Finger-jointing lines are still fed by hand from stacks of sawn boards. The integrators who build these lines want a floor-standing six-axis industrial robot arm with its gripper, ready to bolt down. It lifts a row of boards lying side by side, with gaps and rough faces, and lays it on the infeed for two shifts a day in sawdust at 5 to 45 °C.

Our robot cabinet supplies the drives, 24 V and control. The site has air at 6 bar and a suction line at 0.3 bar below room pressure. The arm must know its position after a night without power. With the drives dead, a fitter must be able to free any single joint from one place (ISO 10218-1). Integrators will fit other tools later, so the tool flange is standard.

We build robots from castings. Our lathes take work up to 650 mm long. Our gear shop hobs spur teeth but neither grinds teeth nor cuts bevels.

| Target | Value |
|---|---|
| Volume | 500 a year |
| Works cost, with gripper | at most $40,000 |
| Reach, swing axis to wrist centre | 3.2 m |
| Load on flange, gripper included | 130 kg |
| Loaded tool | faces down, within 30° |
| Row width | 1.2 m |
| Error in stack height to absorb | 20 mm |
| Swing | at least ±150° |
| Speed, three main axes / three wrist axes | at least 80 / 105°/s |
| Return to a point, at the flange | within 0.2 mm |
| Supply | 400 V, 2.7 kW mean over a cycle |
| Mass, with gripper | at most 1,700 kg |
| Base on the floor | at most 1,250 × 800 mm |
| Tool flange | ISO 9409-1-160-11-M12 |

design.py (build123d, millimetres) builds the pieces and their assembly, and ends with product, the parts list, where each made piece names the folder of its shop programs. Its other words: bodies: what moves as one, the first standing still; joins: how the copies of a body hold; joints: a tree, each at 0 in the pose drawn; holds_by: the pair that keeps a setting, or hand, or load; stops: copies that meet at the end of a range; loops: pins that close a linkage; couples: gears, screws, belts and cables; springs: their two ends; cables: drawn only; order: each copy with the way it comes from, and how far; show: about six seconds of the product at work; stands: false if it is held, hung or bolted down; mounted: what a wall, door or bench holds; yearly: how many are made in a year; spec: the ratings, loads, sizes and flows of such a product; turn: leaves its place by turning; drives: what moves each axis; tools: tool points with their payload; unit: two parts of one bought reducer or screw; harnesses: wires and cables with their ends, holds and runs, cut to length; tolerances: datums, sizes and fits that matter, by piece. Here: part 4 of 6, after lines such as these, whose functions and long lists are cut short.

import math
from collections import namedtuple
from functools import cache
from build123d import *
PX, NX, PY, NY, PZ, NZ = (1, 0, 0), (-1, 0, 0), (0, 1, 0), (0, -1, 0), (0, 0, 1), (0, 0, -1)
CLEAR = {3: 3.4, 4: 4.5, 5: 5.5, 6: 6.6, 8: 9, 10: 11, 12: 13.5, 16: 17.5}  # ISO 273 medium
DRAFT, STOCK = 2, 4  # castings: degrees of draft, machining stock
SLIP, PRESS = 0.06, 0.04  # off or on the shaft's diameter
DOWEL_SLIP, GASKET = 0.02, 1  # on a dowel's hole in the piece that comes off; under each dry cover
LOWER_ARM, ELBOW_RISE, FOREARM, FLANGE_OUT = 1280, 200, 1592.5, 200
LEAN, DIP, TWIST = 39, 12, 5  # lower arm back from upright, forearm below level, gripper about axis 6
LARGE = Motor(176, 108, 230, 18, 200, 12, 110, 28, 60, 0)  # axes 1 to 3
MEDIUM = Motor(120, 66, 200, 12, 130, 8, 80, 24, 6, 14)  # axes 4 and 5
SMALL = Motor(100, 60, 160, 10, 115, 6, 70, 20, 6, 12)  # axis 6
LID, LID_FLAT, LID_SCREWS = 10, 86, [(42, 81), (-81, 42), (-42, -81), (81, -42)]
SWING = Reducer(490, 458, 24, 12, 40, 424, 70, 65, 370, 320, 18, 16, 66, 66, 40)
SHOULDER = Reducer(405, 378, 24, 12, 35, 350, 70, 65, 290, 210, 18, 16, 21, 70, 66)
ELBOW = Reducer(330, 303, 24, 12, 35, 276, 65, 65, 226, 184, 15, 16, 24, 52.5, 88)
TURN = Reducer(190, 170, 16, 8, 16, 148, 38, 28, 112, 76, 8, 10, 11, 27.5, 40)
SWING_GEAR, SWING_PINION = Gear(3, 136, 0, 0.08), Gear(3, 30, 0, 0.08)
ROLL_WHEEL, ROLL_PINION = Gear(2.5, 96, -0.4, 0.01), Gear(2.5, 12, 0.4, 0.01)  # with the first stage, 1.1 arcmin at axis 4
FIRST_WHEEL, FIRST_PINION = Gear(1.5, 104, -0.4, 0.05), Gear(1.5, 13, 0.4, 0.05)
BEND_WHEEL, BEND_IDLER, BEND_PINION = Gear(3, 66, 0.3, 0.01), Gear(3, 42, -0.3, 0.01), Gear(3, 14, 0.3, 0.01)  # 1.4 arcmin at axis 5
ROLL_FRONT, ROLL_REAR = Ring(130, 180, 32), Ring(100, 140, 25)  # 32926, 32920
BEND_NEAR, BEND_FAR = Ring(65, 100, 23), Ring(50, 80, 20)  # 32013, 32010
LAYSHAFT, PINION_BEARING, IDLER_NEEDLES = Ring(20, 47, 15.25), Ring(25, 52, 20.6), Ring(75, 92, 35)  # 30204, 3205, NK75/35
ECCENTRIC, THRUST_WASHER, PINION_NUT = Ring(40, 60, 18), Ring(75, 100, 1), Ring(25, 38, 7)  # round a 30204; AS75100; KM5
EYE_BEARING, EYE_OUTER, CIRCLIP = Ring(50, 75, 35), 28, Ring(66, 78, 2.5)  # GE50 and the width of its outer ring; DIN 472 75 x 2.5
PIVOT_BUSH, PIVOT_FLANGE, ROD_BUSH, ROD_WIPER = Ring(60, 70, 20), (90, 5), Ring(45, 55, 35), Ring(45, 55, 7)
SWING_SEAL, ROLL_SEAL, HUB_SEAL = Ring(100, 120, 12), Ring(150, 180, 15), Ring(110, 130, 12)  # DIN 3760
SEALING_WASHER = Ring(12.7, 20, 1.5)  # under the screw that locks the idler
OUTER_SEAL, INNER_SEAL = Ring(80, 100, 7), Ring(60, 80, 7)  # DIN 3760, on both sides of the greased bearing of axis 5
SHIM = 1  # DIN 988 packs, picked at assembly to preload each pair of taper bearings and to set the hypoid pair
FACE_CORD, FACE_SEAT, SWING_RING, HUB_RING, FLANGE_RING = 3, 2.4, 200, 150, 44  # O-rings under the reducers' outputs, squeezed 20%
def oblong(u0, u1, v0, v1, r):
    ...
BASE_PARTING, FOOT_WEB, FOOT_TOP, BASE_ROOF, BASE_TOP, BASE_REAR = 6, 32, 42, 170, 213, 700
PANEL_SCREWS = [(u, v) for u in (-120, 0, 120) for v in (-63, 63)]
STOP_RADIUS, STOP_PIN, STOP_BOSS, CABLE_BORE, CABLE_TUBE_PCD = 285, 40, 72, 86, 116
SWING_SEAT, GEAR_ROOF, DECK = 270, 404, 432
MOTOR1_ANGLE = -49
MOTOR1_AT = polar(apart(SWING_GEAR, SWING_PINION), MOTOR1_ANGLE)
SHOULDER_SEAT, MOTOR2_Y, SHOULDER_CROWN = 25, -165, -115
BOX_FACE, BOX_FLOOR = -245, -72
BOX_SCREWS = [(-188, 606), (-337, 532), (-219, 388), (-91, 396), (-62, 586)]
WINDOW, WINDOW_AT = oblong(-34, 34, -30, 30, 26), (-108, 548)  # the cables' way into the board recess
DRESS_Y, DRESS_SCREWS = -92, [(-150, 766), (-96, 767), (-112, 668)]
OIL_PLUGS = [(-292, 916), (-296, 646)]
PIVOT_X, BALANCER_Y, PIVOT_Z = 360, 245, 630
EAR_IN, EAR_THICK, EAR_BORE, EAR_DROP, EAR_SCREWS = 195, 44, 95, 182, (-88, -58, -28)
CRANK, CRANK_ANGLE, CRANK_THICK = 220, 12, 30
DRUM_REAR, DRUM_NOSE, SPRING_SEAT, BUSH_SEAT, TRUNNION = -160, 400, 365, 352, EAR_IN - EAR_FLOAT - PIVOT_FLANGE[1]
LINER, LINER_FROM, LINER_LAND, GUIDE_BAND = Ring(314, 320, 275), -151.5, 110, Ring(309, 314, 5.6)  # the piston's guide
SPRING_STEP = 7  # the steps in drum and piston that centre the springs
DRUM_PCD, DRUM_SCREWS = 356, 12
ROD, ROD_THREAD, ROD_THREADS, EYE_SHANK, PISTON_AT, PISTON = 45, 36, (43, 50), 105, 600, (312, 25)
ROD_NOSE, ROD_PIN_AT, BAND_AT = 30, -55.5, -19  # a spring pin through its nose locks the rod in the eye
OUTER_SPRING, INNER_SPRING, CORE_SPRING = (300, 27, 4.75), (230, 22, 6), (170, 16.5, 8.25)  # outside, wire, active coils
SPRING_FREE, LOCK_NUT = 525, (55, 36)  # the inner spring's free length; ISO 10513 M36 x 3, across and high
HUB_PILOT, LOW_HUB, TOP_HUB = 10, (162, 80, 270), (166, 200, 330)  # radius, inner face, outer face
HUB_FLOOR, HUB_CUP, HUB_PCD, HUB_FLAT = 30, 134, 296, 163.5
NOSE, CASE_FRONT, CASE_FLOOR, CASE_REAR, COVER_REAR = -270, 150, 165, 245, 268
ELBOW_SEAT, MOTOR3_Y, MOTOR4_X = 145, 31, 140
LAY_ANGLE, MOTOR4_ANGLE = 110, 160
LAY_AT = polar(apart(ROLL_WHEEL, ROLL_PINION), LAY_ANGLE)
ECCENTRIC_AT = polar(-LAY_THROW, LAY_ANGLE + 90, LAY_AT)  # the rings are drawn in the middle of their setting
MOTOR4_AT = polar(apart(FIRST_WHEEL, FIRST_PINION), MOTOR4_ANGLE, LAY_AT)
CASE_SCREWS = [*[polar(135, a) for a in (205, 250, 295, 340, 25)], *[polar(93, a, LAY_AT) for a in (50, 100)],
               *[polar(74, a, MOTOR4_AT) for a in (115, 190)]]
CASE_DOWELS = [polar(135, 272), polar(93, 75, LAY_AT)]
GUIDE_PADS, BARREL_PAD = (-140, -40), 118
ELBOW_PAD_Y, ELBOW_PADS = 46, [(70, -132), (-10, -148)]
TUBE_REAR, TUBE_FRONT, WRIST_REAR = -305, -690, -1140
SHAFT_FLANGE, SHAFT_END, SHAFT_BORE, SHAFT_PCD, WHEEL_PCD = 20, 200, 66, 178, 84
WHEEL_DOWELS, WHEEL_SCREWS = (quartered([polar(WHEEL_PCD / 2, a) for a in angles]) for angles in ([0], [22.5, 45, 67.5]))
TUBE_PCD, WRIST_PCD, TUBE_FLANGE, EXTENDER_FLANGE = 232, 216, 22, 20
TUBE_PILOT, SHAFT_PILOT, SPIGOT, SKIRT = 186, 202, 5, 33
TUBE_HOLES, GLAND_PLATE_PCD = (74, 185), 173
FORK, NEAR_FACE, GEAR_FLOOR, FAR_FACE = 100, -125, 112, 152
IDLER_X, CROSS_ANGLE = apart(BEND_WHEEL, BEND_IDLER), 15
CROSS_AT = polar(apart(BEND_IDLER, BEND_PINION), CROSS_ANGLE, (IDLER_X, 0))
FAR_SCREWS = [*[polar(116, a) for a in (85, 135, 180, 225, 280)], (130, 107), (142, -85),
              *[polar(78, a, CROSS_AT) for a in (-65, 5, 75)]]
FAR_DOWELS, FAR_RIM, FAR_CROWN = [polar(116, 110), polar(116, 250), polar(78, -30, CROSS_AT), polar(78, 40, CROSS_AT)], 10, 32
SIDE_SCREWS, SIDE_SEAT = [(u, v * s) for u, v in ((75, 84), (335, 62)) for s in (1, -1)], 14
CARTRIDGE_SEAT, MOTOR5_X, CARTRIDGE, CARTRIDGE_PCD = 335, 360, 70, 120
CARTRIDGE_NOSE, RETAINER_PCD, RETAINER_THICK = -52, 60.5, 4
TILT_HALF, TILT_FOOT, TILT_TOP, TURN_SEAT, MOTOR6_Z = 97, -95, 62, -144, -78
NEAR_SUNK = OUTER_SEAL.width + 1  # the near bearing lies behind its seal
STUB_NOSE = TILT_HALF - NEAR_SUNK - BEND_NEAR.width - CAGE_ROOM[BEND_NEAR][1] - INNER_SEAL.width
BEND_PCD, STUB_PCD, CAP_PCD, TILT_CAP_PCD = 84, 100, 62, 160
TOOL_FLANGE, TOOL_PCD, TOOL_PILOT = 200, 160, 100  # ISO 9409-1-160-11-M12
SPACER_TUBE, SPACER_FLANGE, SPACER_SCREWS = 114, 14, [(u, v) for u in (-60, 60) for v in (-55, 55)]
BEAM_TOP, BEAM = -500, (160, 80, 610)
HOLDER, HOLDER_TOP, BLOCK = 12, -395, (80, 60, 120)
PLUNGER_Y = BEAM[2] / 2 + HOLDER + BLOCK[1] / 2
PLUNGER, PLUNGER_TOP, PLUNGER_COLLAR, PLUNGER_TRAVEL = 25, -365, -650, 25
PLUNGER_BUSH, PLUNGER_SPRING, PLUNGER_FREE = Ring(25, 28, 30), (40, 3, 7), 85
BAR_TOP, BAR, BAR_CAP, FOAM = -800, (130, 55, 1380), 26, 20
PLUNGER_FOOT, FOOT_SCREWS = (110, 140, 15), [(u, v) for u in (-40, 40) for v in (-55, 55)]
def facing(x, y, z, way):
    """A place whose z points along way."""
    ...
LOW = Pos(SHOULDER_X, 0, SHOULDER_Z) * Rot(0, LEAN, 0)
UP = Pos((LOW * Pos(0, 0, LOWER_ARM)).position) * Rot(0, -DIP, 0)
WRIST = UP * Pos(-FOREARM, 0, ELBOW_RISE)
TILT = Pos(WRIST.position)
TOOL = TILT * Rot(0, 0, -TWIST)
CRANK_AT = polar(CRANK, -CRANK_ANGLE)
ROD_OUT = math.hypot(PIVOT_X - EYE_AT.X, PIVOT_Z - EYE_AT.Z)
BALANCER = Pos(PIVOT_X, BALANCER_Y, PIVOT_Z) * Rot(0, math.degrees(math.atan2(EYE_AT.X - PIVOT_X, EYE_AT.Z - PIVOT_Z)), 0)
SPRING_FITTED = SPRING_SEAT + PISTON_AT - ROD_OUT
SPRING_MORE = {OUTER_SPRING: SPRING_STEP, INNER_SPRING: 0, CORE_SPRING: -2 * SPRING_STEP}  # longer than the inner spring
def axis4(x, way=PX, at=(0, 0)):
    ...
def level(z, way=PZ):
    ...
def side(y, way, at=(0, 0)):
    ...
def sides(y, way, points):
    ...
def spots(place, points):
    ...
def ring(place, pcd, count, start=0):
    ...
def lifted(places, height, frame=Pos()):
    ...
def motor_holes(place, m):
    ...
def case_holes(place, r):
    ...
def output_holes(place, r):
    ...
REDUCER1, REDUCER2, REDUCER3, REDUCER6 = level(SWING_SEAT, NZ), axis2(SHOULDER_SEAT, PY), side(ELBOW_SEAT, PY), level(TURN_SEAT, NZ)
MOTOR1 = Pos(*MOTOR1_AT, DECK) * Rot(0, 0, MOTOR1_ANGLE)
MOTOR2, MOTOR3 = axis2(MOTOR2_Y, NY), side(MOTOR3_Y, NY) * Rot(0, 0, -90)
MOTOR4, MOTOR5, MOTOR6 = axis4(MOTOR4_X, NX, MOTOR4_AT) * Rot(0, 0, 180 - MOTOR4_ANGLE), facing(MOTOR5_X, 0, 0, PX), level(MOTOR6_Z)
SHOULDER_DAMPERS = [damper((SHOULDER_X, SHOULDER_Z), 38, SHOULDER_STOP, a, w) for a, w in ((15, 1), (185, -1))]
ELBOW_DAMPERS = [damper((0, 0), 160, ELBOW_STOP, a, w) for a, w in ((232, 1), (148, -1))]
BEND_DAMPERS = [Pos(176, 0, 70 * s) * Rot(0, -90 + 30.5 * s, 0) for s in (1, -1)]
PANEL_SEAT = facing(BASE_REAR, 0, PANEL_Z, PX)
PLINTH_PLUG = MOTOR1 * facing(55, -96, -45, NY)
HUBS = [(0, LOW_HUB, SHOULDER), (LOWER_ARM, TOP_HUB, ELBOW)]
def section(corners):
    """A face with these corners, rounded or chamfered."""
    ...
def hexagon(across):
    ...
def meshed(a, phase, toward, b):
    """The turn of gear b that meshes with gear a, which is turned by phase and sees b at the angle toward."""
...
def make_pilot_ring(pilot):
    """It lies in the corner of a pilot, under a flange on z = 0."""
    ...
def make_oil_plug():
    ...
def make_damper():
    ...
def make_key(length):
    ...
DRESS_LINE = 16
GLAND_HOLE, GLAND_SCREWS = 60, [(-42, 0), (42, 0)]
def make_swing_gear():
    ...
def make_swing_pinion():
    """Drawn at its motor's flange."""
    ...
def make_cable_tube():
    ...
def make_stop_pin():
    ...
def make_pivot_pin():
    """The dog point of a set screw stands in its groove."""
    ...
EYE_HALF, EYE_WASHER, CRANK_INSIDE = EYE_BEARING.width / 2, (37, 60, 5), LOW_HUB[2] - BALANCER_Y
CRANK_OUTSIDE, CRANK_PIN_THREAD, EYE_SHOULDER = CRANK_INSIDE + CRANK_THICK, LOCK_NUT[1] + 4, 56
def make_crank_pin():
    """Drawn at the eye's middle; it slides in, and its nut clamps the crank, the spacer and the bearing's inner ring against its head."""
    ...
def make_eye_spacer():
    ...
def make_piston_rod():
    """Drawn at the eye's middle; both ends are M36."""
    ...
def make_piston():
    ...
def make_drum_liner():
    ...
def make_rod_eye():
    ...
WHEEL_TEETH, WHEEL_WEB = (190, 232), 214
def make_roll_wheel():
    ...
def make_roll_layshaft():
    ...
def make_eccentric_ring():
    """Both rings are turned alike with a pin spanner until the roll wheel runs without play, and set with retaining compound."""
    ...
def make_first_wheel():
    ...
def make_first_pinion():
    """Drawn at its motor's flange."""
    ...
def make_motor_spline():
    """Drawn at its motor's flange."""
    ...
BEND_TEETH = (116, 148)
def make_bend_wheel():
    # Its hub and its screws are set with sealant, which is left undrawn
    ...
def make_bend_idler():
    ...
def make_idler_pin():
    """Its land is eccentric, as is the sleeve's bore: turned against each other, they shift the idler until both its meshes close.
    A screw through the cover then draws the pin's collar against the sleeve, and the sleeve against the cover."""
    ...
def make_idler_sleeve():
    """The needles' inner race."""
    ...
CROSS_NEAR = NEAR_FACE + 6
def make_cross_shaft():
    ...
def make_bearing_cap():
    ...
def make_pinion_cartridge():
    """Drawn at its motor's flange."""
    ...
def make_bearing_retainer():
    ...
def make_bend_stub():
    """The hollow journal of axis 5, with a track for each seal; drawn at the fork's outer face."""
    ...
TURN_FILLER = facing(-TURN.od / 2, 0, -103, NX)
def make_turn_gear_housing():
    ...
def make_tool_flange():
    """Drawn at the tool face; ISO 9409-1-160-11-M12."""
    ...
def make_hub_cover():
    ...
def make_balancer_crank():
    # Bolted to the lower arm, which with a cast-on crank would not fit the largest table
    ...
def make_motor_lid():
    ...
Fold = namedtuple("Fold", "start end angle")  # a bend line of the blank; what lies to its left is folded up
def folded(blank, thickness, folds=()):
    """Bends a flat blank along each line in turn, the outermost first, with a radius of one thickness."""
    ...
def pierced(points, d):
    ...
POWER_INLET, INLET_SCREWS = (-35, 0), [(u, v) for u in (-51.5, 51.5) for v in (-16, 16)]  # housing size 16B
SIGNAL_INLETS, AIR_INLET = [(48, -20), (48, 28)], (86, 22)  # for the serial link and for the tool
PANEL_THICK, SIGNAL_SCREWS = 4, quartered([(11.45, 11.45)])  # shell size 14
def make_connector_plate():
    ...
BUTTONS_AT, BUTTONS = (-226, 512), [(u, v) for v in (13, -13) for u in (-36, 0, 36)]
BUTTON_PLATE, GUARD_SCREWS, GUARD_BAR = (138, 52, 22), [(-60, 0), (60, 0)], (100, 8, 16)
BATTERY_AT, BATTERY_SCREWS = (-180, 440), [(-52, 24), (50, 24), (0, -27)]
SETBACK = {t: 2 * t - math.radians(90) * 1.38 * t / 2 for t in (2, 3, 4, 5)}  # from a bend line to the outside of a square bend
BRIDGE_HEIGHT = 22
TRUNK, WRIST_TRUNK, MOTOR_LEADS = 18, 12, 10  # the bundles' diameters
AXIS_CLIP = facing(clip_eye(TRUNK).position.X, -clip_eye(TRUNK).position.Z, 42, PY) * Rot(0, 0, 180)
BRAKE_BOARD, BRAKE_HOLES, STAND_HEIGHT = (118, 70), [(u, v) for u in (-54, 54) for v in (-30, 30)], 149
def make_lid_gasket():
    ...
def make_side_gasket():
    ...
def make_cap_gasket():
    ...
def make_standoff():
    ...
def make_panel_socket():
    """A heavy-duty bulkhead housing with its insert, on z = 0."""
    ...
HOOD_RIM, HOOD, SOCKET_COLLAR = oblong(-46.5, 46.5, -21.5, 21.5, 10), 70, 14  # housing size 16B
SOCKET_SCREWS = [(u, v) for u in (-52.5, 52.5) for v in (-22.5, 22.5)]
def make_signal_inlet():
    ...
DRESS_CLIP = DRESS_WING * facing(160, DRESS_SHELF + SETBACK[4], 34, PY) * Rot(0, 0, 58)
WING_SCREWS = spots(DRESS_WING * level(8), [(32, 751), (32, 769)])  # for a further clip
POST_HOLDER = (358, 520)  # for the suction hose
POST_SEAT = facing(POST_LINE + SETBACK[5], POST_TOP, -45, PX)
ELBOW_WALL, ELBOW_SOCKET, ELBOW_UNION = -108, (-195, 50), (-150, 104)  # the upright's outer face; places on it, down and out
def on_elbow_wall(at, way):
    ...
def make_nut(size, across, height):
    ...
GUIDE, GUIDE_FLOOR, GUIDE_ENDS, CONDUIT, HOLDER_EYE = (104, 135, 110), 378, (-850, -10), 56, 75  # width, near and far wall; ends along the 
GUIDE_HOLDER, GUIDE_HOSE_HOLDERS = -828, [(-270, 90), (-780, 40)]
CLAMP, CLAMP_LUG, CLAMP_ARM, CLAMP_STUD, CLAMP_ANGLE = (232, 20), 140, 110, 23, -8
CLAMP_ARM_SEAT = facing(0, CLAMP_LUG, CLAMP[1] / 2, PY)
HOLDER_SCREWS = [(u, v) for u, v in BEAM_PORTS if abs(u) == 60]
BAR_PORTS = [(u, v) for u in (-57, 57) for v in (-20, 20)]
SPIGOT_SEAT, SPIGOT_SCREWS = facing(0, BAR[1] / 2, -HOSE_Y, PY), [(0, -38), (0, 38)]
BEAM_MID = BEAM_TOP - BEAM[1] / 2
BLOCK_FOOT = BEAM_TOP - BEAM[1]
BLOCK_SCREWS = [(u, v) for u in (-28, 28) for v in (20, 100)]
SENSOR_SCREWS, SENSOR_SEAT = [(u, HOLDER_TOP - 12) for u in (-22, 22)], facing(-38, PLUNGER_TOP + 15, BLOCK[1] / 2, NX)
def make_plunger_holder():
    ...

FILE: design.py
def make_sensor_bracket():
    line = SENSOR_SEAT.position.X + SETBACK[3]
    eye, low, high = line + SETBACK[3] - SENSOR_SEAT.position.Z, HOLDER_TOP - 24, SENSOR_SEAT.position.Y + 14
    with BuildPart() as bracket:
        with BuildSketch(mode=Mode.PRIVATE) as blank:
            add(section([(34, low, 4), (34, HOLDER_TOP, 4), (line + 16, HOLDER_TOP, 4), (line + 16, high, 4), (eye - 14, high, 6),
                         (eye - 14, high - 30, 6), (line - 16, low, 4)]))
            pierced(SENSOR_SCREWS, CLEAR[6])
            pierced([(eye, SENSOR_SEAT.position.Y)], 12.5)
        folded(blank.face(), 3, [Fold((line, low), (line, high), 90)])
    return bracket.part


def make_stroke_sensor():
    """An inductive switch M12 with one of its nuts; it sees the plunger's cap when the bar has landed."""
    with BuildPart() as sensor:
        revolved([(0, -17), (6, -17, -0.5), (6, 28), (4, 36), (0, 36)])
        prism(hexagon(17), level(0), 4)
    return sensor.part


def make_plunger_block():
    with BuildPart() as block:
        Box(*BLOCK, align=(Align.CENTER, Align.CENTER, Align.MIN))
        bored([level(BLOCK[2]), level(0, NZ)], 26, BLOCK[2] / 2, 0)
        bored([level(BLOCK[2]), level(0, NZ)], PLUNGER_BUSH.housing, PLUNGER_BUSH.width, cored=26)
        counterbored(sides(BLOCK[1] / 2, PY, BLOCK_SCREWS), 8, BLOCK[1] + 1, 10)
    return block.part


def make_plunger_rod():
    foot, top, guide = BAR_TOP + PLUNGER_FOOT[2], BLOCK_FOOT + BLOCK[2], (PLUNGER - SLIP) / 2
    with BuildPart() as rod:
        turned([(0, foot), (15, foot, -1), (15, PLUNGER_COLLAR - 6), (21, PLUNGER_COLLAR - 6, -0.5), (21, PLUNGER_COLLAR, -0.5),
                (15, PLUNGER_COLLAR), (15, BLOCK_FOOT - PLUNGER_TRAVEL),
                (guide, BLOCK_FOOT - PLUNGER_TRAVEL), (guide, top, -1), (0, top)])
        tapped([level(foot, NZ), level(top)], 10, 20)
    return rod.part


def make_plunger_cap():
    top = PLUNGER_TOP - BLOCK_FOOT - BLOCK[2]
    with BuildPart() as cap:
        turned([(5.5, 0), (19, 0, -1), (19, top, -4), (5.5, top)])
    return cap.part


def make_plunger_foot():
    w, length, thick = PLUNGER_FOOT
    with BuildPart() as foot:
        with BuildSketch(mode=Mode.PRIVATE) as blank:
            RectangleRounded(w, length, 12)
        folded(blank.face(), thick)
        counterbored([level(0, NZ)], 10, thick + 1, 10.5)
        drilled(spots(level(0, NZ), FOOT_SCREWS), CLEAR[8], thick + 1)
    return foot.part


def coil_spring(spring, fitted):
    outside, wire, _ = spring
    with BuildPart() as coil:
        with BuildSketch():
            Circle(outside / 2)
            Circle(outside / 2 - wire, mode=Mode.SUBTRACT)
        extrude(amount=fitted)
    return coil.part


def make_outer_spring():
    return coil_spring(OUTER_SPRING, SPRING_FITTED + SPRING_MORE[OUTER_SPRING])


def make_inner_spring():
    return coil_spring(INNER_SPRING, SPRING_FITTED)


def make_core_spring():
    return coil_spring(CORE_SPRING, SPRING_FITTED + SPRING_MORE[CORE_SPRING])


def make_plunger_spring():
    return coil_spring(PLUNGER_SPRING, BLOCK_FOOT - PLUNGER_COLLAR)


def make_slot_nut(size):
    """It lies under the slot's lips, with the profile's face on z = 0 and the slot along y."""
    with BuildPart() as nut:
        prism(section([(-6.8, -4), (-6.8, -8.5), (-4, -11), (4, -11), (6.8, -8.5), (6.8, -4)]), side(11, NY), 22)
        rods([level(0)], size, -12, Mode.SUBTRACT)
    return nut.part


JUNCTION_AT, JUNCTION_SCREWS = (40, -190), [(20, -45), (-20, 45)]
JUNCTION_GLANDS, VACUUM_PORT, FITTING = sides(76, PY, [(24, 35), (-20, 45)]), facing(-56, -20, 25, NX), 20
SENSOR_GLAND = facing(-56, 20, 45, NX)
VALVE_INLET, VALVE_SOCKET, VALVE_OUTLET = side(58, PY, (12, 18)), side(58, PY, (-13, 18)), side(-58, NY, (0, 18))


def make_junction_box():
    with BuildPart() as box:
        boss(oblong(-42, 42, -62, 62, 8), level(0), 80, 4, 0.5)
        prism(rim(oblong(-42, 42, -62, 62, 8), -1, 1.5), level(62), 1, Mode.SUBTRACT)
        rods(spots(level(0), JUNCTION_SCREWS), CLEAR[8], 6, Mode.SUBTRACT)
        rods(spots(level(6), JUNCTION_SCREWS), 16, 80, Mode.SUBTRACT)
        rods(JUNCTION_GLANDS[:1], 24, -16)
        rods([JUNCTION_GLANDS[1], VACUUM_PORT, SENSOR_GLAND], 14, -16)
    return box.part


def make_push_in_fitting():
    with BuildPart() as fitting:
        revolved([(0, -6), (5, -6), (5, 0), (6.5, 0), (6.5, FITTING, -1), (0, FITTING)])
        prism(hexagon(14), level(0), 8)
        rods([level(-6)], 6, FITTING + 6, Mode.SUBTRACT)
    return fitting.part


def make_blow_off_valve():
    """An in-line valve, screwed to the beam's side slot."""
    with BuildPart() as valve:
        boss(oblong(-24, 24, -45, 45, 8), level(0), 35, 4, 0.5)
        rods([level(0)], CLEAR[8], 35, Mode.SUBTRACT)
        rods([VALVE_INLET], 20, -18)
        rods([VALVE_SOCKET, VALVE_OUTLET], 13, -18)
    return valve.part


# ======== Where the pieces sit
def spun(place, angle):
    return place * Rot(0, 0, angle)


def above(place, height):
    return place * Pos(0, 0, height)


MOTORS = [(MOTOR1, LARGE), (MOTOR2, LARGE), (UP * MOTOR3, LARGE), (UP * MOTOR4, MEDIUM), (WRIST * MOTOR5, MEDIUM),
          (TILT * MOTOR6, SMALL)]
CASES = {SWING: REDUCER1, SHOULDER: REDUCER2, ELBOW: UP * REDUCER3, TURN: TILT * REDUCER6}
CARRIERS = {SWING: REDUCER1, SHOULDER: LOW * side(SHOULDER_SEAT, PY), ELBOW: LOW * side(ELBOW_SEAT, PY, (0, LOWER_ARM)),
            TURN: TOOL * REDUCER6}


def motors(m):
    return [place for place, size in MOTORS if size is m]

def motor_bearings(m):
    return [above(place, z) for place in motors(m) for z in (4, stations(m)[1])]


def discs(r):
    return [above(CARRIERS[r], z + 0.5) for z in layers(r)[:2]]


def main_bearings(r):
    plate, _, front, end = layers(r)
    return [above(CASES[r], z) for z in (plate - end + front + 1, front)]


ROLL, ROLL_COVER, TUBE_AT, EXTENDER_AT = UP * axis4(0), UP * axis4(CASE_REAR), spun(UP * axis4(TUBE_FRONT),
        90), UP * axis4(WRIST_REAR)
LAY_TURN, IDLER_TURN = meshed(ROLL_WHEEL, 0, LAY_ANGLE, ROLL_PINION), meshed(BEND_WHEEL, DIP, 0, BEND_IDLER)
SWING_PINION_AT = spun(Pos(*MOTOR1_AT, DECK), meshed(SWING_GEAR, 0, MOTOR1_ANGLE, SWING_PINION))
LAY = spun(UP * axis4(0, PX, LAY_AT), LAY_TURN)
FIRST_PINION_AT = spun(UP * axis4(MOTOR4_X, NX, MOTOR4_AT), -meshed(FIRST_WHEEL, LAY_TURN, MOTOR4_ANGLE, FIRST_PINION))
BEND, IDLER = TILT * side(0, PY), spun(WRIST * side(0, PY, (IDLER_X, 0)), IDLER_TURN)
CROSS = spun(WRIST * side(0, PY, CROSS_AT), meshed(BEND_IDLER, IDLER_TURN, -CROSS_ANGLE, BEND_PINION))
RETAINER = WRIST * MOTOR5 * level(CARTRIDGE_NOSE, NZ)
NEAR_SIDE, CAP_AT = WRIST * side(NEAR_FACE, NY), WRIST * side(NEAR_FACE, NY, CROSS_AT)
TAPER_SEATS = {ROLL_FRONT: [UP * axis4(NOSE + ROLL_SEAL.width + ROLL_FRONT.width, NX)],
               ROLL_REAR: [UP * axis4(CASE_FLOOR - ROLL_REAR.width)],
               BEND_NEAR: [TILT * side(NEAR_SUNK + BEND_NEAR.width - TILT_HALF, NY)],
               BEND_FAR: [TILT * side(FAR_FACE + BEND_FAR.width, NY)],
               LAYSHAFT: [above(LAY, CASE_FLOOR - LAYSHAFT.width), LAY * level(CASE_REAR + LAYSHAFT.width, NZ),
                          above(CROSS, CROSS_NEAR), CROSS * level(FAR_FACE + LAYSHAFT.width, NZ)]}
ECCENTRICS = [spun(UP * axis4(CASE_FLOOR - ECCENTRIC.width, PX, ECCENTRIC_AT), LAY_ANGLE + 90),
              spun(UP * axis4(CASE_REAR + ECCENTRIC.width, NX, ECCENTRIC_AT), -LAY_ANGLE - 90)]
SHAFT_SHIMS = [above(LAY, CASE_REAR - SHIM), above(CROSS, FAR_FACE - SHIM), above(CROSS, CROSS_NEAR + LAYSHAFT.width)]
OIL_SEATS = [PLINTH_PLUG, side(SHOULDER_CROWN, NY, OIL_PLUGS[0]), UP * ELBOW_PLUG, ROLL_COVER * Pos(*MOTOR4_AT, 12),
             WRIST * BEND_PLUG]
DRAIN_SEAT = side(SHOULDER_CROWN, NY, OIL_PLUGS[1])
THREAD_PLUGS = [BASE_DRAIN, *[LOW * side(y0 + HUB_PILOT + HUB_FLOOR + STOCK, PY, (0, z)) for z, (_, y0, _), _ in HUBS],
                above(TILT * TURN_FILLER, -0.5), *lifted(FLOOR_HOLES, -1)]
DAMPER_SEATS = SHOULDER_DAMPERS + lifted(ELBOW_DAMPERS, 0, UP) + lifted(BEND_DAMPERS, 0, WRIST)

EARS = [side(BALANCER_Y + s * (EAR_IN + EAR_THICK / 2), NY, (PIVOT_X, PIVOT_Z)) for s in (-1, 1)]
PIVOTS = [BALANCER * side(s * TRUNNION, (0, -s, 0)) for s in (-1, 1)]
EYE, DRUM_END = above(BALANCER, ROD_OUT), BALANCER * level(DRUM_REAR, NZ)
PISTON_SEAT = above(EYE, -PISTON_AT)
DOG_SCREWS = [above(p * EAR_LOCK, 4) for p in EARS]
CRANK_PIN, CRANK_FACE, HUB_FACE = LOW * side(BALANCER_Y, PY, CRANK_AT), LOW * side(LOW_HUB[2] + CRANK_THICK,
        PY), LOW * side(TOP_HUB[2], PY, (0, LOWER_ARM))
LOCK_NUTS = [PISTON_SEAT * level(-PISTON[1], NZ), above(CRANK_PIN, CRANK_OUTSIDE + EYE_WASHER[2])]
SPRING_ENDS = {"Outer spring": (-SPRING_STEP, 0), "Inner spring": (0, 0), "Core spring": (SPRING_STEP, -SPRING_STEP)}  # their seats on the piston and in the drum

POWER_SEAT, AIR_SEAT, *SIGNAL_SEATS = spots(above(PANEL_SEAT, PANEL_THICK), [POWER_INLET, AIR_INLET, *SIGNAL_INLETS])
AIR_NUT_SEAT = AIR_SEAT * level(-PANEL_THICK, NZ)
BOX_COVER, SIDE_COVER_AT, TILT_CAP_AT = side(BOX_FACE - GASKET, NY), above(NEAR_SIDE, GASKET), above(TILT, TILT_TOP + GASKET)
GUARD, BATTERY_LID = spots(above(BOX_COVER, 3 + GASKET), [BUTTONS_AT, BATTERY_AT])
LIDS, GROMMET_AT = lifted(motors(LARGE), LARGE.length + GASKET), facing(-66, *WINDOW_AT, PX)
BOARD_SEAT, STAND = side(BOX_FLOOR, NY, BOARD_AT), side(BOX_FLOOR - STAND_HEIGHT, NY, BUTTONS_AT)
STANDOFFS = spots(BOARD_SEAT, BOARD_HOLES) + spots(above(STAND, 3), BRAKE_HOLES)
GLAND_BRIDGE, GLAND_PLATE = UP * axis4(COVER_REAR + BRIDGE_HEIGHT), TUBE_AT * level(-SPIGOT, NZ)
GLANDS = [CRANK_FACE, above(HUB_FACE, 5), above(GLAND_BRIDGE, 3), above(GLAND_PLATE, 3)]
PLUG_SEATS = [place * mouth for place, m in MOTORS[:5] for mouth in sockets(m)]

SHOULDER_PLATE, REAR_POST, ELBOW_PLATE = side(DRESS_Y, NY), side(POST_Y + 5, NY), UP * side(ELBOW_PAD_Y, NY)
SOCKET_SEAT = ELBOW_PLATE * on_elbow_wall(ELBOW_SOCKET, PX)
HOOD_SEAT = SOCKET_SEAT * level(-SOCKET_COLLAR, NZ)
UNION_SEAT, UNION_NUT_SEAT = (ELBOW_PLATE * on_elbow_wall(ELBOW_UNION, way) for way in (PX, NX))
GUIDE_AT, CLAMP_AT = above(UP, GUIDE_FLOOR), spun(above(TOOL, 6 - FLANGE_OUT), CLAMP_ANGLE)
CLAMP_ARM_AT = CLAMP_AT * CLAMP_ARM_SEAT
CONDUIT_HOLDERS = [GUIDE_AT * Pos(GUIDE_HOLDER, 0, 3), spun(above(CLAMP_ARM_AT, CLAMP_ARM), 90)]
COUPLINGS = [p * level(HOLDER_EYE, PX) for p in CONDUIT_HOLDERS]
HOSE_HOLDERS = [LOW * ARM_HOSE_SEAT, *lifted(sides(GUIDE[0] / 2, PY, GUIDE_HOSE_HOLDERS), 0, GUIDE_AT),
                spun(side(POST_Y + 5, PY, POST_HOLDER), -90)]
HOLDER_NUTS = [p * level(-sheet, NZ) for p, sheet in zip((CONDUIT_HOLDERS[0], *HOSE_HOLDERS[1:]), (3, 3, 3, 5))]

TOOL_FACE, BEAM_FACE = above(TOOL, -FLANGE_OUT), above(TOOL, BEAM_TOP)
BAR_AT = TOOL * side(0, NY, (0, BAR_TOP - BAR[1] / 2))
BAR_ENDS = [BAR_AT * level(BAR[2] / 2), BAR_AT * level(-BAR[2] / 2, NZ)]
BEAM_ENDS = [spun(TOOL, a) * side(-BEAM[2] / 2, NY) for a in (0, 180)]
PLUNGERS = [spun(TOOL, a) * Pos(0, PLUNGER_Y) for a in (180, 0)]
SENSOR_BRACKET = above(BEAM_ENDS[0], HOLDER)
SENSOR, SENSOR_NUT = SENSOR_BRACKET * SENSOR_SEAT, SENSOR_BRACKET * SENSOR_SEAT * level(-3, NZ)
BLOCKS, FEET = lifted(PLUNGERS, BLOCK_FOOT), lifted(PLUNGERS, BAR_TOP)
JUNCTION, VALVE = BEAM_FACE * Pos(*JUNCTION_AT), spun(TOOL * facing(BEAM[0] / 2, 105, BEAM_MID + 20, PX), 90)
SLOT_NUTS = [*spots(BEAM_FACE, SPACER_SCREWS), *spots(JUNCTION, JUNCTION_SCREWS), VALVE,
             *[p for foot in FEET for p in spots(foot, FOOT_SCREWS)]]

CLIPS = {  # body, bundle, seat
    "base": ("base", TRUNK, BASE_CLIP),
    "axis": ("frame", TRUNK, DECK_BRACKET * AXIS_CLIP),
    "tower": ("frame", TRUNK, TOWER_CLIP),
    "arm": ("lower arm", TRUNK, LOW * ARM_CLIP),
    "nose": ("arm housing", TRUNK, UP * NOSE_SEATS[0] * Pos(*BRACKET_SCREWS[0])),
    "outer nose": ("arm housing", DRESS_LINE, spun(UP * NOSE_SEATS[0] * Pos(*BRACKET_SCREWS[1]), 180)),
    "supply": ("base", DRESS_LINE, SUPPLY_CLIP),
    **{name: ("lower arm", DRESS_LINE, LOW * seat) for name, seat in zip(("shin", "thigh"), ARM_DRESS_CLIPS)},
    "cheek": ("arm housing", DRESS_LINE, UP * CHEEK_CLIP),
    "cover": ("frame", MOTOR_LEADS, spun(BOX_COVER * Pos(*BOX_SCREWS[-1], 3), 90)),
    "barrel": ("arm housing", MOTOR_LEADS, UP * NOSE_SEATS[1] * Pos(*BRACKET_SCREWS[0])),
    "wrist": ("forearm", MOTOR_LEADS, spun(WRIST * WRIST_CLIP, -90)),
    "shelf": ("frame", DRESS_LINE, SHOULDER_PLATE * DRESS_CLIP),
    "post": ("frame", DRESS_LINE, REAR_POST * POST_SEAT),
    "loops": ("arm housing", DRESS_LINE, spun(UP * NOSE_SEATS[1] * Pos(*BRACKET_SCREWS[1]), 180)),
    "beam": ("flange", DRESS_LINE, BEAM_FACE * Pos(60, 180)),
}


def clip_seats(d):
    return [seat for _, size, seat in CLIPS.values() if size == d]


MOTOR_BODIES = ["frame", "frame", "arm housing", "arm housing", "forearm", "tilt housing"]
O_RINGS = {  # by the joint that they seal: body, bore, seat
    **{f"motor {k}": (body, m.pilot, place) for k, ((place, m), body) in enumerate(zip(MOTORS, MOTOR_BODIES), 1)},
    "cable tube": ("base", SWING_SEAL.bore, level(BASE_ROOF, NZ)),
    "cartridge": ("forearm", CARTRIDGE, WRIST * facing(CARTRIDGE_SEAT, 0, 0, PX)),
    "bearing cap": ("forearm", LAYSHAFT.od, CAP_AT),
    "roll wheel": ("forearm", ROLL_REAR.bore, ROLL * level(CASE_FLOOR + SHIM, NZ)),
}
for joint, r, case_body, output_body, bore in (("swing", SWING, "frame", "base", SWING_RING),
        ("shoulder", SHOULDER, "frame", "lower arm", HUB_RING),
                                               ("elbow", ELBOW, "arm housing", "lower arm", HUB_RING),
                                               ("turn", TURN, "tilt housing", "flange", FLANGE_RING)):
    O_RINGS |= {f"{joint} case": (case_body, r.body, CASES[r]), f"{joint} output": (output_body, bore, above(CARRIERS[r], r.out))}


def ring_seats(bore):
    return [seat for _, size, seat in O_RINGS.values() if size == bore]


DOWELS = {  # by what they locate: body, the piece that they are pressed into, diameter, their lower ends
    "gripper": ("flange", "Tool flange", 12, [TOOL_FACE * facing(TOOL_PCD / 2, 0, 15, NZ)]),
    "ears": ("frame", "Frame", 12, lifted(EAR_PINS, -15)),
    "bend wheel": ("tilt housing", "Tilt housing", 12, ring(above(BEND, TILT_HALF - 15), BEND_PCD, 4)),
    "roll wheel": ("forearm", "Roll shaft", 8, spots(above(ROLL, SHAFT_END - 10), WHEEL_DOWELS)),
    "roll cover": ("arm housing", "Arm housing", 8, spots(above(ROLL_COVER, -10), CASE_DOWELS)),
    "bend cover": ("forearm", "Wrist housing", 8, lifted(sides(FAR_FACE, PY, FAR_DOWELS), -10, WRIST)),
}


def dowel_seats(d):
    return [p for _, _, size, places in DOWELS.values() if size == d for p in places]


CLINCH_NUTS = {  # by the screws that go into them
    **{f"gland {k}": spots(sheet * level(0, NZ), GLAND_SCREWS)
       for k, sheet in enumerate((HUB_FACE, GLAND_BRIDGE, GLAND_PLATE), 2)},
    **{f"{name} clip": [CLIPS[name][2] * level(-sheet, NZ)] for name, sheet in (("shelf", 4), ("post", 5), ("axis", 4))},
}
CLINCH_SEATS = [p for places in CLINCH_NUTS.values() for p in places]
SCREWS = {  # ISO 4762, class 12.9, set with thread locker; by what they hold: body, thread, length, the seats of their heads
    "connector plate": ("base", 6, 12, spots(above(PANEL_SEAT, PANEL_THICK), PANEL_SCREWS)),
    "power inlet": ("base", 4, 8, spots(above(POWER_SEAT, 4), INLET_SCREWS)),
    "signal inlet": ("base", 3, 6, [p for seat in SIGNAL_SEATS for p in spots(above(seat, 2), SIGNAL_SCREWS)]),
    "earth": ("base", 6, 12, [above(EARTH_SEAT, 1)]),
    "cable tube": ("base", 6, 16, ring(above(CABLE_TUBE_SEAT, 5), CABLE_TUBE_PCD, 4, 45)),
    "swing gear": ("swing gear", 8, 30, ring(level(SWING_GEAR_Z + SWING_GEAR_FACE), SUN_PCD, 6)),
    "swing pinion": ("rotor 1", 10, 25, [MOTOR1 * level(-LARGE.reach - 4, NZ)]),
    "swing case": ("frame", 12, 60, case_holes(above(CASES[SWING], SWING.flange), SWING)),
    "swing output": ("base", 16, 65, output_holes(level(BASE_ROOF, NZ), SWING)),
    "shoulder case": ("frame", 12, 55, case_holes(above(CASES[SHOULDER], SHOULDER.flange), SHOULDER)),
    "shoulder output": ("lower arm", 16, 60, output_holes(above(CARRIERS[SHOULDER], SHOULDER.out + HUB_FLOOR), SHOULDER)),
    "elbow case": ("arm housing", 12, 55, case_holes(above(CASES[ELBOW], ELBOW.flange), ELBOW)),
    "elbow output": ("lower arm", 16, 60, output_holes(above(CARRIERS[ELBOW], ELBOW.out + HUB_FLOOR), ELBOW)),
    "turn case": ("tilt housing", 8, 80, case_holes(above(CASES[TURN], TURN.flange), TURN)),
    "turn output": ("flange", 10, 25, output_holes(above(CARRIERS[TURN], TURN.out + 10), TURN)),
    **{f"motor {k}": (body, m.screw, length, motor_holes(above(place, m.flange), m))
       for k, ((place, m), body, length) in enumerate(zip(MOTORS, MOTOR_BODIES, (35, 35, 35, 25, 25, 16)), 1)},
    **{f"lid {k}": (body, 5, 16, spots(above(place, LID - 5), LID_SCREWS))
       for k, (place, body) in enumerate(zip(LIDS, MOTOR_BODIES), 1)},
    **{f"input gear {k}": (f"rotor {k}", 10, 25, [MOTORS[k - 1][0] * level(-LARGE.reach - 8, NZ)]) for k in (2, 3)},
    "ears": ("frame", 16, 160, EAR_SEATS),
    "drum cover": ("balancer", 12, 40, ring(above(DRUM_END, 18), DRUM_PCD, DRUM_SCREWS)),
    "crank": ("lower arm", 12, 50, ring(CRANK_FACE, HUB_PCD, 12, 15)),
    "hub cover": ("lower arm", 6, 16, ring(above(HUB_FACE, 5), HUB_PCD, 6)),
    "roll shaft": ("forearm", 12, 40, ring(above(ROLL, TUBE_REAR + SHAFT_FLANGE), SHAFT_PCD, 12)),
    "roll wheel": ("forearm", 8, 30, spots(above(ROLL, WHEEL_WEB), WHEEL_SCREWS)),
    "roll cover": ("arm housing", 8, 25, spots(above(ROLL_COVER, 12), CASE_SCREWS)),
    "gland plate": ("forearm", 4, 8, ring(above(GLAND_PLATE, 3), GLAND_PLATE_PCD, 4, 45)),
    "tube": ("forearm", 12, 40, ring(above(TUBE_AT, TUBE_FLANGE), TUBE_PCD, 16, 11.25)),
    "extender": ("forearm", 10, 35, ring(above(EXTENDER_AT, EXTENDER_FLANGE), WRIST_PCD, 16, 11.25)),
    "cartridge": ("forearm", 8, 30, ring(above(WRIST * MOTOR5, -9), CARTRIDGE_PCD, 4)),
    "retainer": ("forearm", 4, 12, ring(above(RETAINER, RETAINER_THICK), RETAINER_PCD, 4, 45)),
    "stub": ("forearm", 8, 20, ring(above(NEAR_SIDE, 8), STUB_PCD, 6, 30)),
    "bearing cap": ("forearm", 5, 12, ring(above(CAP_AT, 5), CAP_PCD, 3, 90)),
    "bend wheel": ("tilt housing", 10, 55, ring(above(BEND, BEND_TEETH[1] - 11), BEND_PCD, 8, 22.5)),
    "bend cover": ("forearm", 8, 25, lifted(sides(FAR_FACE, PY, FAR_SCREWS), FAR_RIM, WRIST)),
    "idler": ("forearm", 12, 30, [above(WRIST * IDLER_LOCK, SEALING_WASHER.width)]),
    "side cover": ("forearm", 6, 25, spots(above(SIDE_COVER_AT, SIDE_SEAT), SIDE_SCREWS)),
    "tilt cap": ("tilt housing", 6, 20, ring(above(TILT_CAP_AT, 8), TILT_CAP_PCD, 4, 45)),
    "measurement board": ("frame", 3, 6, lifted(STANDOFFS[:4], 11.6)),
    "brake board": ("frame", 3, 6, lifted(STANDOFFS[4:], 11.6)),
    "board stand": ("frame", 6, 12, sides(BOX_FLOOR - 3, NY, STAND_SCREWS)),
    "board cover": ("frame", 6, 12, spots(above(BOX_COVER, 3), BOX_SCREWS[:-1])),
    **{f"{name} clip": (body, 6, 12, [above(seat, 2)]) for name, (body, _, seat) in CLIPS.items()},
    "button plate": ("frame", 3, 8, spots(above(GUARD, 4), GUARD_SCREWS)),
    "battery lid": ("frame", 3, 8, spots(above(BATTERY_LID, 3), BATTERY_SCREWS)),
    "deck bracket": ("frame", 6, 12, spots(above(DECK_BRACKET, 4), DECK_SCREWS)),
    "bridge": ("arm housing", 6, 12, spots(above(GLAND_BRIDGE, 3 - BRIDGE_HEIGHT), BRIDGE_SCREWS)),
    **{f"gland {k}": (body, 6, 16, spots(above(place, 6), GLAND_SCREWS))
       for k, (place, body) in enumerate(zip(GLANDS, ("lower arm", "lower arm", "arm housing", "forearm")), 1)},
    "wing": ("frame", 6, 12, lifted(WING_SCREWS, 0, SHOULDER_PLATE)),
    "shoulder bracket": ("frame", 10, 16, spots(above(SHOULDER_PLATE, 4), DRESS_SCREWS)),
    "rear post": ("frame", 10, 20, sides(POST_Y + 5, PY, POST_SCREWS)),
    "elbow bracket": ("arm housing", 10, 16, spots(above(ELBOW_PLATE, 4), ELBOW_PADS)),
    "elbow socket": ("arm housing", 4, 8, spots(above(SOCKET_SEAT, 4), SOCKET_SCREWS)),
    "hose guide": ("arm housing", 6, 70, [p for x in GUIDE_PADS for p in spots(GUIDE_AT * Pos(x, 0, 3), BRACKET_SCREWS)]),
    "guide holder": ("arm housing", 8, 20, lifted(CONDUIT_HOLDERS[:1], 6)),
    "hose holders": ("arm housing", 8, 20, lifted(HOSE_HOLDERS[1:3], 6)),
    "post holder": ("frame", 8, 20, lifted(HOSE_HOLDERS[3:], 6)),
    "arm holder": ("lower arm", 8, 20, lifted(HOSE_HOLDERS[:1], 6)),
    "tool holder": ("flange", 8, 20, lifted(CONDUIT_HOLDERS[1:], 6)),
    "flange clamp": ("flange", 8, 40, [CLAMP_AT * facing(-20, 13 - CLAMP_LUG, CLAMP[1] / 2, NX)]),
    "gripper": ("flange", 12, 30, ring(TOOL_FACE * level(-SPACER_FLANGE, NZ), TOOL_PCD, 12)[1:]),
    "beam": ("flange", 8, 25, spots(above(BEAM_FACE, SPACER_FLANGE), SPACER_SCREWS)),
    "junction box": ("flange", 8, 16, spots(above(JUNCTION, 6), JUNCTION_SCREWS)),
    "sensor": ("flange", 6, 12, spots(above(SENSOR_BRACKET, 3), SENSOR_SCREWS)),
    "valve": ("flange", 8, 45, [above(VALVE, 35)]),
    "spigot": ("suction bar", 5, 12, spots(above(BAR_AT * SPIGOT_SEAT, 6), SPIGOT_SCREWS)),
}
for k, (end, plunger, bar_end) in enumerate(zip(BEAM_ENDS, PLUNGERS, BAR_ENDS), 1):
    SCREWS |= {
        f"holder {k}": ("flange", 8, 30, spots(end * Pos(0, BEAM_MID, HOLDER), HOLDER_SCREWS)),
        f"block {k}": ("flange", 8, 60, lifted(sides(BLOCK[1] / 2, PY, BLOCK_SCREWS), -10, above(plunger, BLOCK_FOOT))),
        f"plunger cap {k}": ("suction bar", 10, 110, [above(plunger, PLUNGER_TOP)]),
        f"plunger rod {k}": ("suction bar", 10, 20, [plunger * level(BAR_TOP + 10.5, NZ)]),
        f"foot {k}": ("suction bar", 8, 25, spots(above(plunger, BAR_TOP + PLUNGER_FOOT[2]), FOOT_SCREWS)),
        f"bar cap {k}": ("suction bar", 6, 30, spots(above(bar_end, BAR_CAP - 8), BAR_PORTS)),
    }


def seats(size, length):
    return [p for _, *screw, places in SCREWS.values() if screw == [size, length] for p in places]


if __name__ == "__main__":
    lid, ear, pivot_pin, eccentric = make_motor_lid(), make_balancer_ear(), make_pivot_pin(), make_eccentric_ring()
    holder, block, plunger_rod, plunger_cap, plunger_foot = make_plunger_holder(), make_plunger_block(), make_plunger_rod(), make_plunger_cap(), make_plunger_foot()
    large_case, plug, slot_nut, standoff = make_motor_case(LARGE), make_motor_plug(), make_slot_nut(8), make_standoff()
    assembly = Compound(children=[
        Pos() * make_base(),  # Base-1
        PANEL_SEAT * make_connector_plate(),  # Connector plate-1
        POWER_SEAT * make_panel_socket(),  # Power inlet-1
        *[p * make_signal_inlet() for p in SIGNAL_SEATS],  # Signal inlet
        level(BASE_ROOF) * make_cable_tube(),  # Cable tube-1
        Pos() * make_frame(),  # Frame-1
        STOP_SEAT * make_stop_pin(),  # Stop pin-1
        level(DECK, NZ) * make_lip_seal(SWING_SEAL),  # Swing seal-1
        level(SWING_GEAR_Z) * make_swing_gear(),  # Swing gear-1
        SWING_PINION_AT * make_swing_pinion(),  # Swing pinion-1
        MOTOR1 * level(-LARGE.reach, NZ) * make_sleeve(10.5, 40, 4),  # Pinion washer-1
        LOW * make_lower_arm(),  # Lower arm-1
        HUB_FACE * make_hub_cover(),  # Hub cover-1
        CRANK_FACE * level(0, NZ) * make_balancer_crank(),  # Balancer crank-1
        CRANK_PIN * make_crank_pin(),  # Crank pin-1
        CRANK_PIN * make_eye_spacer(),  # Eye spacer-1
        above(CRANK_PIN, CRANK_OUTSIDE) * make_sleeve(*EYE_WASHER),  # Eye washer-1
        above(CRANK_PIN, -EYE_HALF) * make_bearing_ring(EYE_BEARING, False),  # Eye bearing inner ring-1
        above(CRANK_PIN, -EYE_HALF) * make_bearing_ring(EYE_BEARING, True, EYE_BEARING.width - EYE_OUTER),  # Eye bearing outer ring-1
        above(CRANK_PIN, EYE_OUTER / 2) * make_split_ring(*CIRCLIP, 20),  # Circlip-1
        *[p * ear for p in EARS],  # Balancer ear
        *[above(p, TRUNNION - EAR_IN - EAR_THICK) * pivot_pin for p in PIVOTS],  # Pivot pin
        *[p * make_dog_screw() for p in DOG_SCREWS],  # Dog screw
        above(STOP_LOCK, 4 - SLIP / 2) * make_set_screw(20),  # Set screw-1
        *[p * make_sleeve(*PIVOT_BUSH, *PIVOT_FLANGE) for p in PIVOTS],  # Pivot bush
        BALANCER * make_balancer_drum(),  # Balancer drum-1
        DRUM_END * make_balancer_cover(),  # Balancer cover-1
        above(BALANCER, LINER_FROM) * make_drum_liner(),  # Drum liner-1
        BALANCER * level(BUSH_SEAT - ROD_WIPER.width, NZ) * make_sleeve(*ROD_BUSH),  # Rod bush-1
        above(BALANCER, BUSH_SEAT - ROD_WIPER.width) * make_lip_seal(ROD_WIPER),  # Rod wiper-1
        EYE * side(-20, PY, (0, ROD_PIN_AT)) * make_split_ring(3.6, 6, 40, 0.5),  # Spring pin-1
        above(PISTON_SEAT, BAND_AT) * make_split_ring(GUIDE_BAND.bore - 0.2, GUIDE_BAND.od - 0.2, GUIDE_BAND.width, 6),  # Guide band-1
        EYE * make_piston_rod(),  # Piston rod-1
        EYE * make_rod_eye(),  # Rod eye-1
        PISTON_SEAT * make_piston(),  # Piston-1
        *[p * make_nut(ROD_THREAD, *LOCK_NUT) for p in LOCK_NUTS],  # Lock nut
        above(PISTON_SEAT, -SPRING_STEP) * make_outer_spring(),  # Outer spring-1
        PISTON_SEAT * make_inner_spring(),  # Inner spring-1
        above(PISTON_SEAT, SPRING_STEP) * make_core_spring(),  # Core spring-1
        UP * make_arm_housing(),  # Arm housing-1
        ROLL_COVER * make_roll_gear_cover(),  # Roll gear cover-1
        ROLL * make_roll_shaft(),  # Roll shaft-1
        ROLL * make_roll_wheel(),  # Roll wheel-1

        LAY * make_roll_layshaft(),  # Roll layshaft-1
        LAY * facing(8, 0, 176, PX) * make_key(18),  # Layshaft key-1
        *[p * eccentric for p in ECCENTRICS],  # Eccentric ring
        LAY * make_first_wheel(),  # First wheel-1
        FIRST_PINION_AT * make_first_pinion(),  # First pinion-1
        above(ROLL, NOSE) * make_lip_seal(ROLL_SEAL),  # Roll seal-1
        ROLL_COVER * level(18, NZ) * make_lip_seal(HUB_SEAL),  # Hub seal-1
        above(BEND, FORK) * make_lip_seal(HUB_SEAL),  # Hub seal-2
        TUBE_AT * make_forearm_tube(),  # Forearm tube-1
        EXTENDER_AT * make_arm_extender(),  # Arm extender-1
        WRIST * make_wrist_housing(),  # Wrist housing-1
        SIDE_COVER_AT * make_wrist_side_cover(),  # Wrist side cover-1
        NEAR_SIDE * make_side_gasket(),  # Side gasket-1
        WRIST * make_wrist_gear_cover(),  # Wrist gear cover-1
        WRIST * MOTOR5 * make_pinion_cartridge(),  # Pinion cartridge-1
        above(WRIST * MOTOR5, CARTRIDGE_NOSE) * make_bearing_ring(PINION_BEARING, False),  # Pinion bearing inner ring-1
        above(WRIST * MOTOR5, CARTRIDGE_NOSE) * make_bearing_ring(PINION_BEARING, True),  # Pinion bearing outer ring-1
        RETAINER * make_bearing_retainer(),  # Bearing retainer-1
        WRIST * MOTOR5 * make_hypoid_pinion(),  # Hypoid pinion-1
        above(WRIST * MOTOR5, CARTRIDGE_NOSE - SHIM) * make_shim(PINION_BEARING),  # Pinion shim-1
        above(WRIST * MOTOR5, CARTRIDGE_NOSE + PINION_BEARING.width) * make_pinion_nut(),  # Pinion nut-1
        WRIST * MOTOR5 * make_motor_spline(),  # Motor spline-1
        CROSS * make_hypoid_wheel(),  # Hypoid wheel-1
        CROSS * make_cross_shaft(),  # Cross shaft-1
        CROSS * facing(11, 0, 36, PX) * make_key(32),  # Cross shaft key-1
        CAP_AT * make_bearing_cap(),  # Bearing cap-1
        IDLER * make_idler_pin(),  # Idler pin-1
        IDLER * make_idler_sleeve(),  # Idler sleeve-1
        WRIST * IDLER_LOCK * make_sleeve(*SEALING_WASHER),  # Sealing washer-1
        IDLER * make_bend_idler(),  # Bend idler-1
        above(IDLER, (GEAR_FLOOR + FAR_FACE - IDLER_NEEDLES.width) / 2) * make_sleeve(*IDLER_NEEDLES),  # Needle bearing-1
        *[above(IDLER, z) * make_sleeve(*THRUST_WASHER) for z in (GEAR_FLOOR, FAR_FACE - THRUST_WASHER.width)],  # Thrust washer
        BEND * make_bend_wheel(),  # Bend wheel-1
        NEAR_SIDE * make_bend_stub(),  # Bend stub-1
        TILT * make_tilt_housing(),  # Tilt housing-1
        TILT * side(-TILT_HALF, PY) * make_lip_seal(OUTER_SEAL),  # Outer bend seal-1
        TILT * side(-STUB_NOSE, NY) * make_lip_seal(INNER_SEAL),  # Inner bend seal-1
        TILT * GREASE_SEAT * make_grease_nipple(),  # Grease nipple-1
        TILT_CAP_AT * make_tilt_cap(),  # Tilt cap-1
        above(TILT, TILT_TOP) * make_cap_gasket(),  # Cap gasket-1
        TILT * make_turn_gear_housing(),  # Turn gear housing-1
        TOOL_FACE * make_tool_flange(),  # Tool flange-1
        *[p * make_bearing_cup(ROLL_FRONT) for p in TAPER_SEATS[ROLL_FRONT]],  # Front roll bearing cup
        *[p * make_bearing_cone(ROLL_FRONT) for p in TAPER_SEATS[ROLL_FRONT]],  # Front roll bearing cone
        *[p * make_bearing_cup(ROLL_REAR) for p in TAPER_SEATS[ROLL_REAR]],  # Rear roll bearing cup
        *[p * make_bearing_cone(ROLL_REAR) for p in TAPER_SEATS[ROLL_REAR]],  # Rear roll bearing cone
        *[p * make_bearing_cup(BEND_NEAR) for p in TAPER_SEATS[BEND_NEAR]],  # Near bend bearing cup
        *[p * make_bearing_cone(BEND_NEAR) for p in TAPER_SEATS[BEND_NEAR]],  # Near bend bearing cone
        *[p * make_bearing_cup(BEND_FAR) for p in TAPER_SEATS[BEND_FAR]],  # Far bend bearing cup
        *[p * make_bearing_cone(BEND_FAR) for p in TAPER_SEATS[BEND_FAR]],  # Far bend bearing cone
        *[p * make_bearing_cup(LAYSHAFT) for p in TAPER_SEATS[LAYSHAFT]],  # Shaft bearing cup
        *[p * make_bearing_cone(LAYSHAFT) for p in TAPER_SEATS[LAYSHAFT]],  # Shaft bearing cone
        above(ROLL, CASE_FLOOR) * make_shim(ROLL_REAR),  # Roll shim-1
        *[p * make_shim(LAYSHAFT) for p in SHAFT_SHIMS],  # Shaft shim
        above(BEND, FAR_FACE - SHIM) * make_shim(BEND_FAR),  # Bend shim-1
        CASES[SWING] * make_reducer_case(SWING),  # Swing reducer case-1
        CARRIERS[SWING] * make_reducer_carrier(SWING),  # Swing reducer carrier-1
        *[p * make_reducer_disc(SWING) for p in discs(SWING)],  # Swing reducer disc
        *[CARRIERS[SWING] * p * make_reducer_crank(SWING) for p in cranks(SWING)],  # Swing reducer crank
        *[p * make_reducer_bearing(SWING) for p in main_bearings(SWING)],  # Swing reducer bearing
        CASES[SHOULDER] * make_reducer_case(SHOULDER),  # Shoulder reducer case-1
        CARRIERS[SHOULDER] * make_reducer_carrier(SHOULDER),  # Shoulder reducer carrier-1
        *[p * make_reducer_disc(SHOULDER) for p in discs(SHOULDER)],  # Shoulder reducer disc
        *[CARRIERS[SHOULDER] * p * make_reducer_crank(SHOULDER) for p in cranks(SHOULDER)],  # Shoulder reducer crank
        *[p * make_reducer_bearing(SHOULDER) for p in main_bearings(SHOULDER)],  # Shoulder reducer bearing
        CASES[ELBOW] * make_reducer_case(ELBOW),  # Elbow reducer case-1
        CARRIERS[ELBOW] * make_reducer_carrier(ELBOW),  # Elbow reducer carrier-1
        *[p * make_reducer_disc(ELBOW) for p in discs(ELBOW)],  # Elbow reducer disc
        *[CARRIERS[ELBOW] * p * make_reducer_crank(ELBOW) for p in cranks(ELBOW)],  # Elbow reducer crank
        *[p * make_reducer_bearing(ELBOW) for p in main_bearings(ELBOW)],  # Elbow reducer bearing
        CASES[TURN] * make_reducer_case(TURN),  # Turn reducer case-1
        CARRIERS[TURN] * make_reducer_carrier(TURN),  # Turn reducer carrier-1
        *[p * make_reducer_disc(TURN) for p in discs(TURN)],  # Turn reducer disc
        *[CARRIERS[TURN] * p * make_reducer_crank(TURN) for p in cranks(TURN)],  # Turn reducer crank
        *[p * make_reducer_bearing(TURN) for p in main_bearings(TURN)],  # Turn reducer bearing
        Pos() * make_centre_gear(),  # Swing input gear-1
        MOTOR2 * make_input_gear(SHOULDER, LARGE, SHOULDER_SEAT - MOTOR2_Y),  # Shoulder input gear-1
        UP * MOTOR3 * make_input_gear(ELBOW, LARGE, ELBOW_SEAT - MOTOR3_Y),  # Elbow input gear-1
        TILT * MOTOR6 * make_input_gear(TURN, SMALL, MOTOR6_Z - TURN_SEAT),  # Turn input gear-1
        *[p * large_case for p in motors(LARGE)],  # Large motor case
        *[p * make_motor_stator(LARGE) for p in motors(LARGE)],  # Large motor stator
        *[p * make_motor_rotor(LARGE) for p in (SWING_PINION_AT, *motors(LARGE)[1:])],  # Large motor rotor
        *[p * make_motor_bearing(LARGE) for p in motor_bearings(LARGE)],  # Large motor bearing
        *[p * make_motor_brake(LARGE) for p in motors(LARGE)],  # Large motor brake
        *[p * make_motor_resolver(LARGE) for p in motors(LARGE)],  # Large motor resolver
        *[p * make_motor_case(MEDIUM) for p in motors(MEDIUM)],  # Medium motor case
        *[p * make_motor_stator(MEDIUM) for p in motors(MEDIUM)],  # Medium motor stator
        *[p * make_motor_rotor(MEDIUM) for p in motors(MEDIUM)],  # Medium motor rotor
        *[p * make_motor_bearing(MEDIUM) for p in motor_bearings(MEDIUM)],  # Medium motor bearing
        *[p * make_motor_brake(MEDIUM) for p in motors(MEDIUM)],  # Medium motor brake
        *[p * make_motor_resolver(MEDIUM) for p in motors(MEDIUM)],  # Medium motor resolver
        *[p * make_motor_case(SMALL) for p in motors(SMALL)],  # Small motor case
        *[p * make_motor_stator(SMALL) for p in motors(SMALL)],  # Small motor stator
        *[p * make_motor_rotor(SMALL) for p in motors(SMALL)],  # Small motor rotor
        *[p * make_motor_bearing(SMALL) for p in motor_bearings(SMALL)],  # Small motor bearing
        *[p * make_motor_brake(SMALL) for p in motors(SMALL)],  # Small motor brake
        *[p * make_motor_resolver(SMALL) for p in motors(SMALL)],  # Small motor resolver
        *[p * lid for p in LIDS],  # Motor lid
        *[above(p, -GASKET) * make_lid_gasket() for p in LIDS],  # Lid gasket
        *[p * plug for p in PLUG_SEATS],  # Motor plug
        *[p * make_damper() for p in DAMPER_SEATS],  # Damper
        *[p * make_oil_plug() for p in OIL_SEATS],  # Oil plug
        *[p * make_set_screw(10) for p in THREAD_PLUGS],  # Thread plug
        *[p * make_pilot_ring(LARGE.pilot) for p in ring_seats(LARGE.pilot)],  # O-ring 110
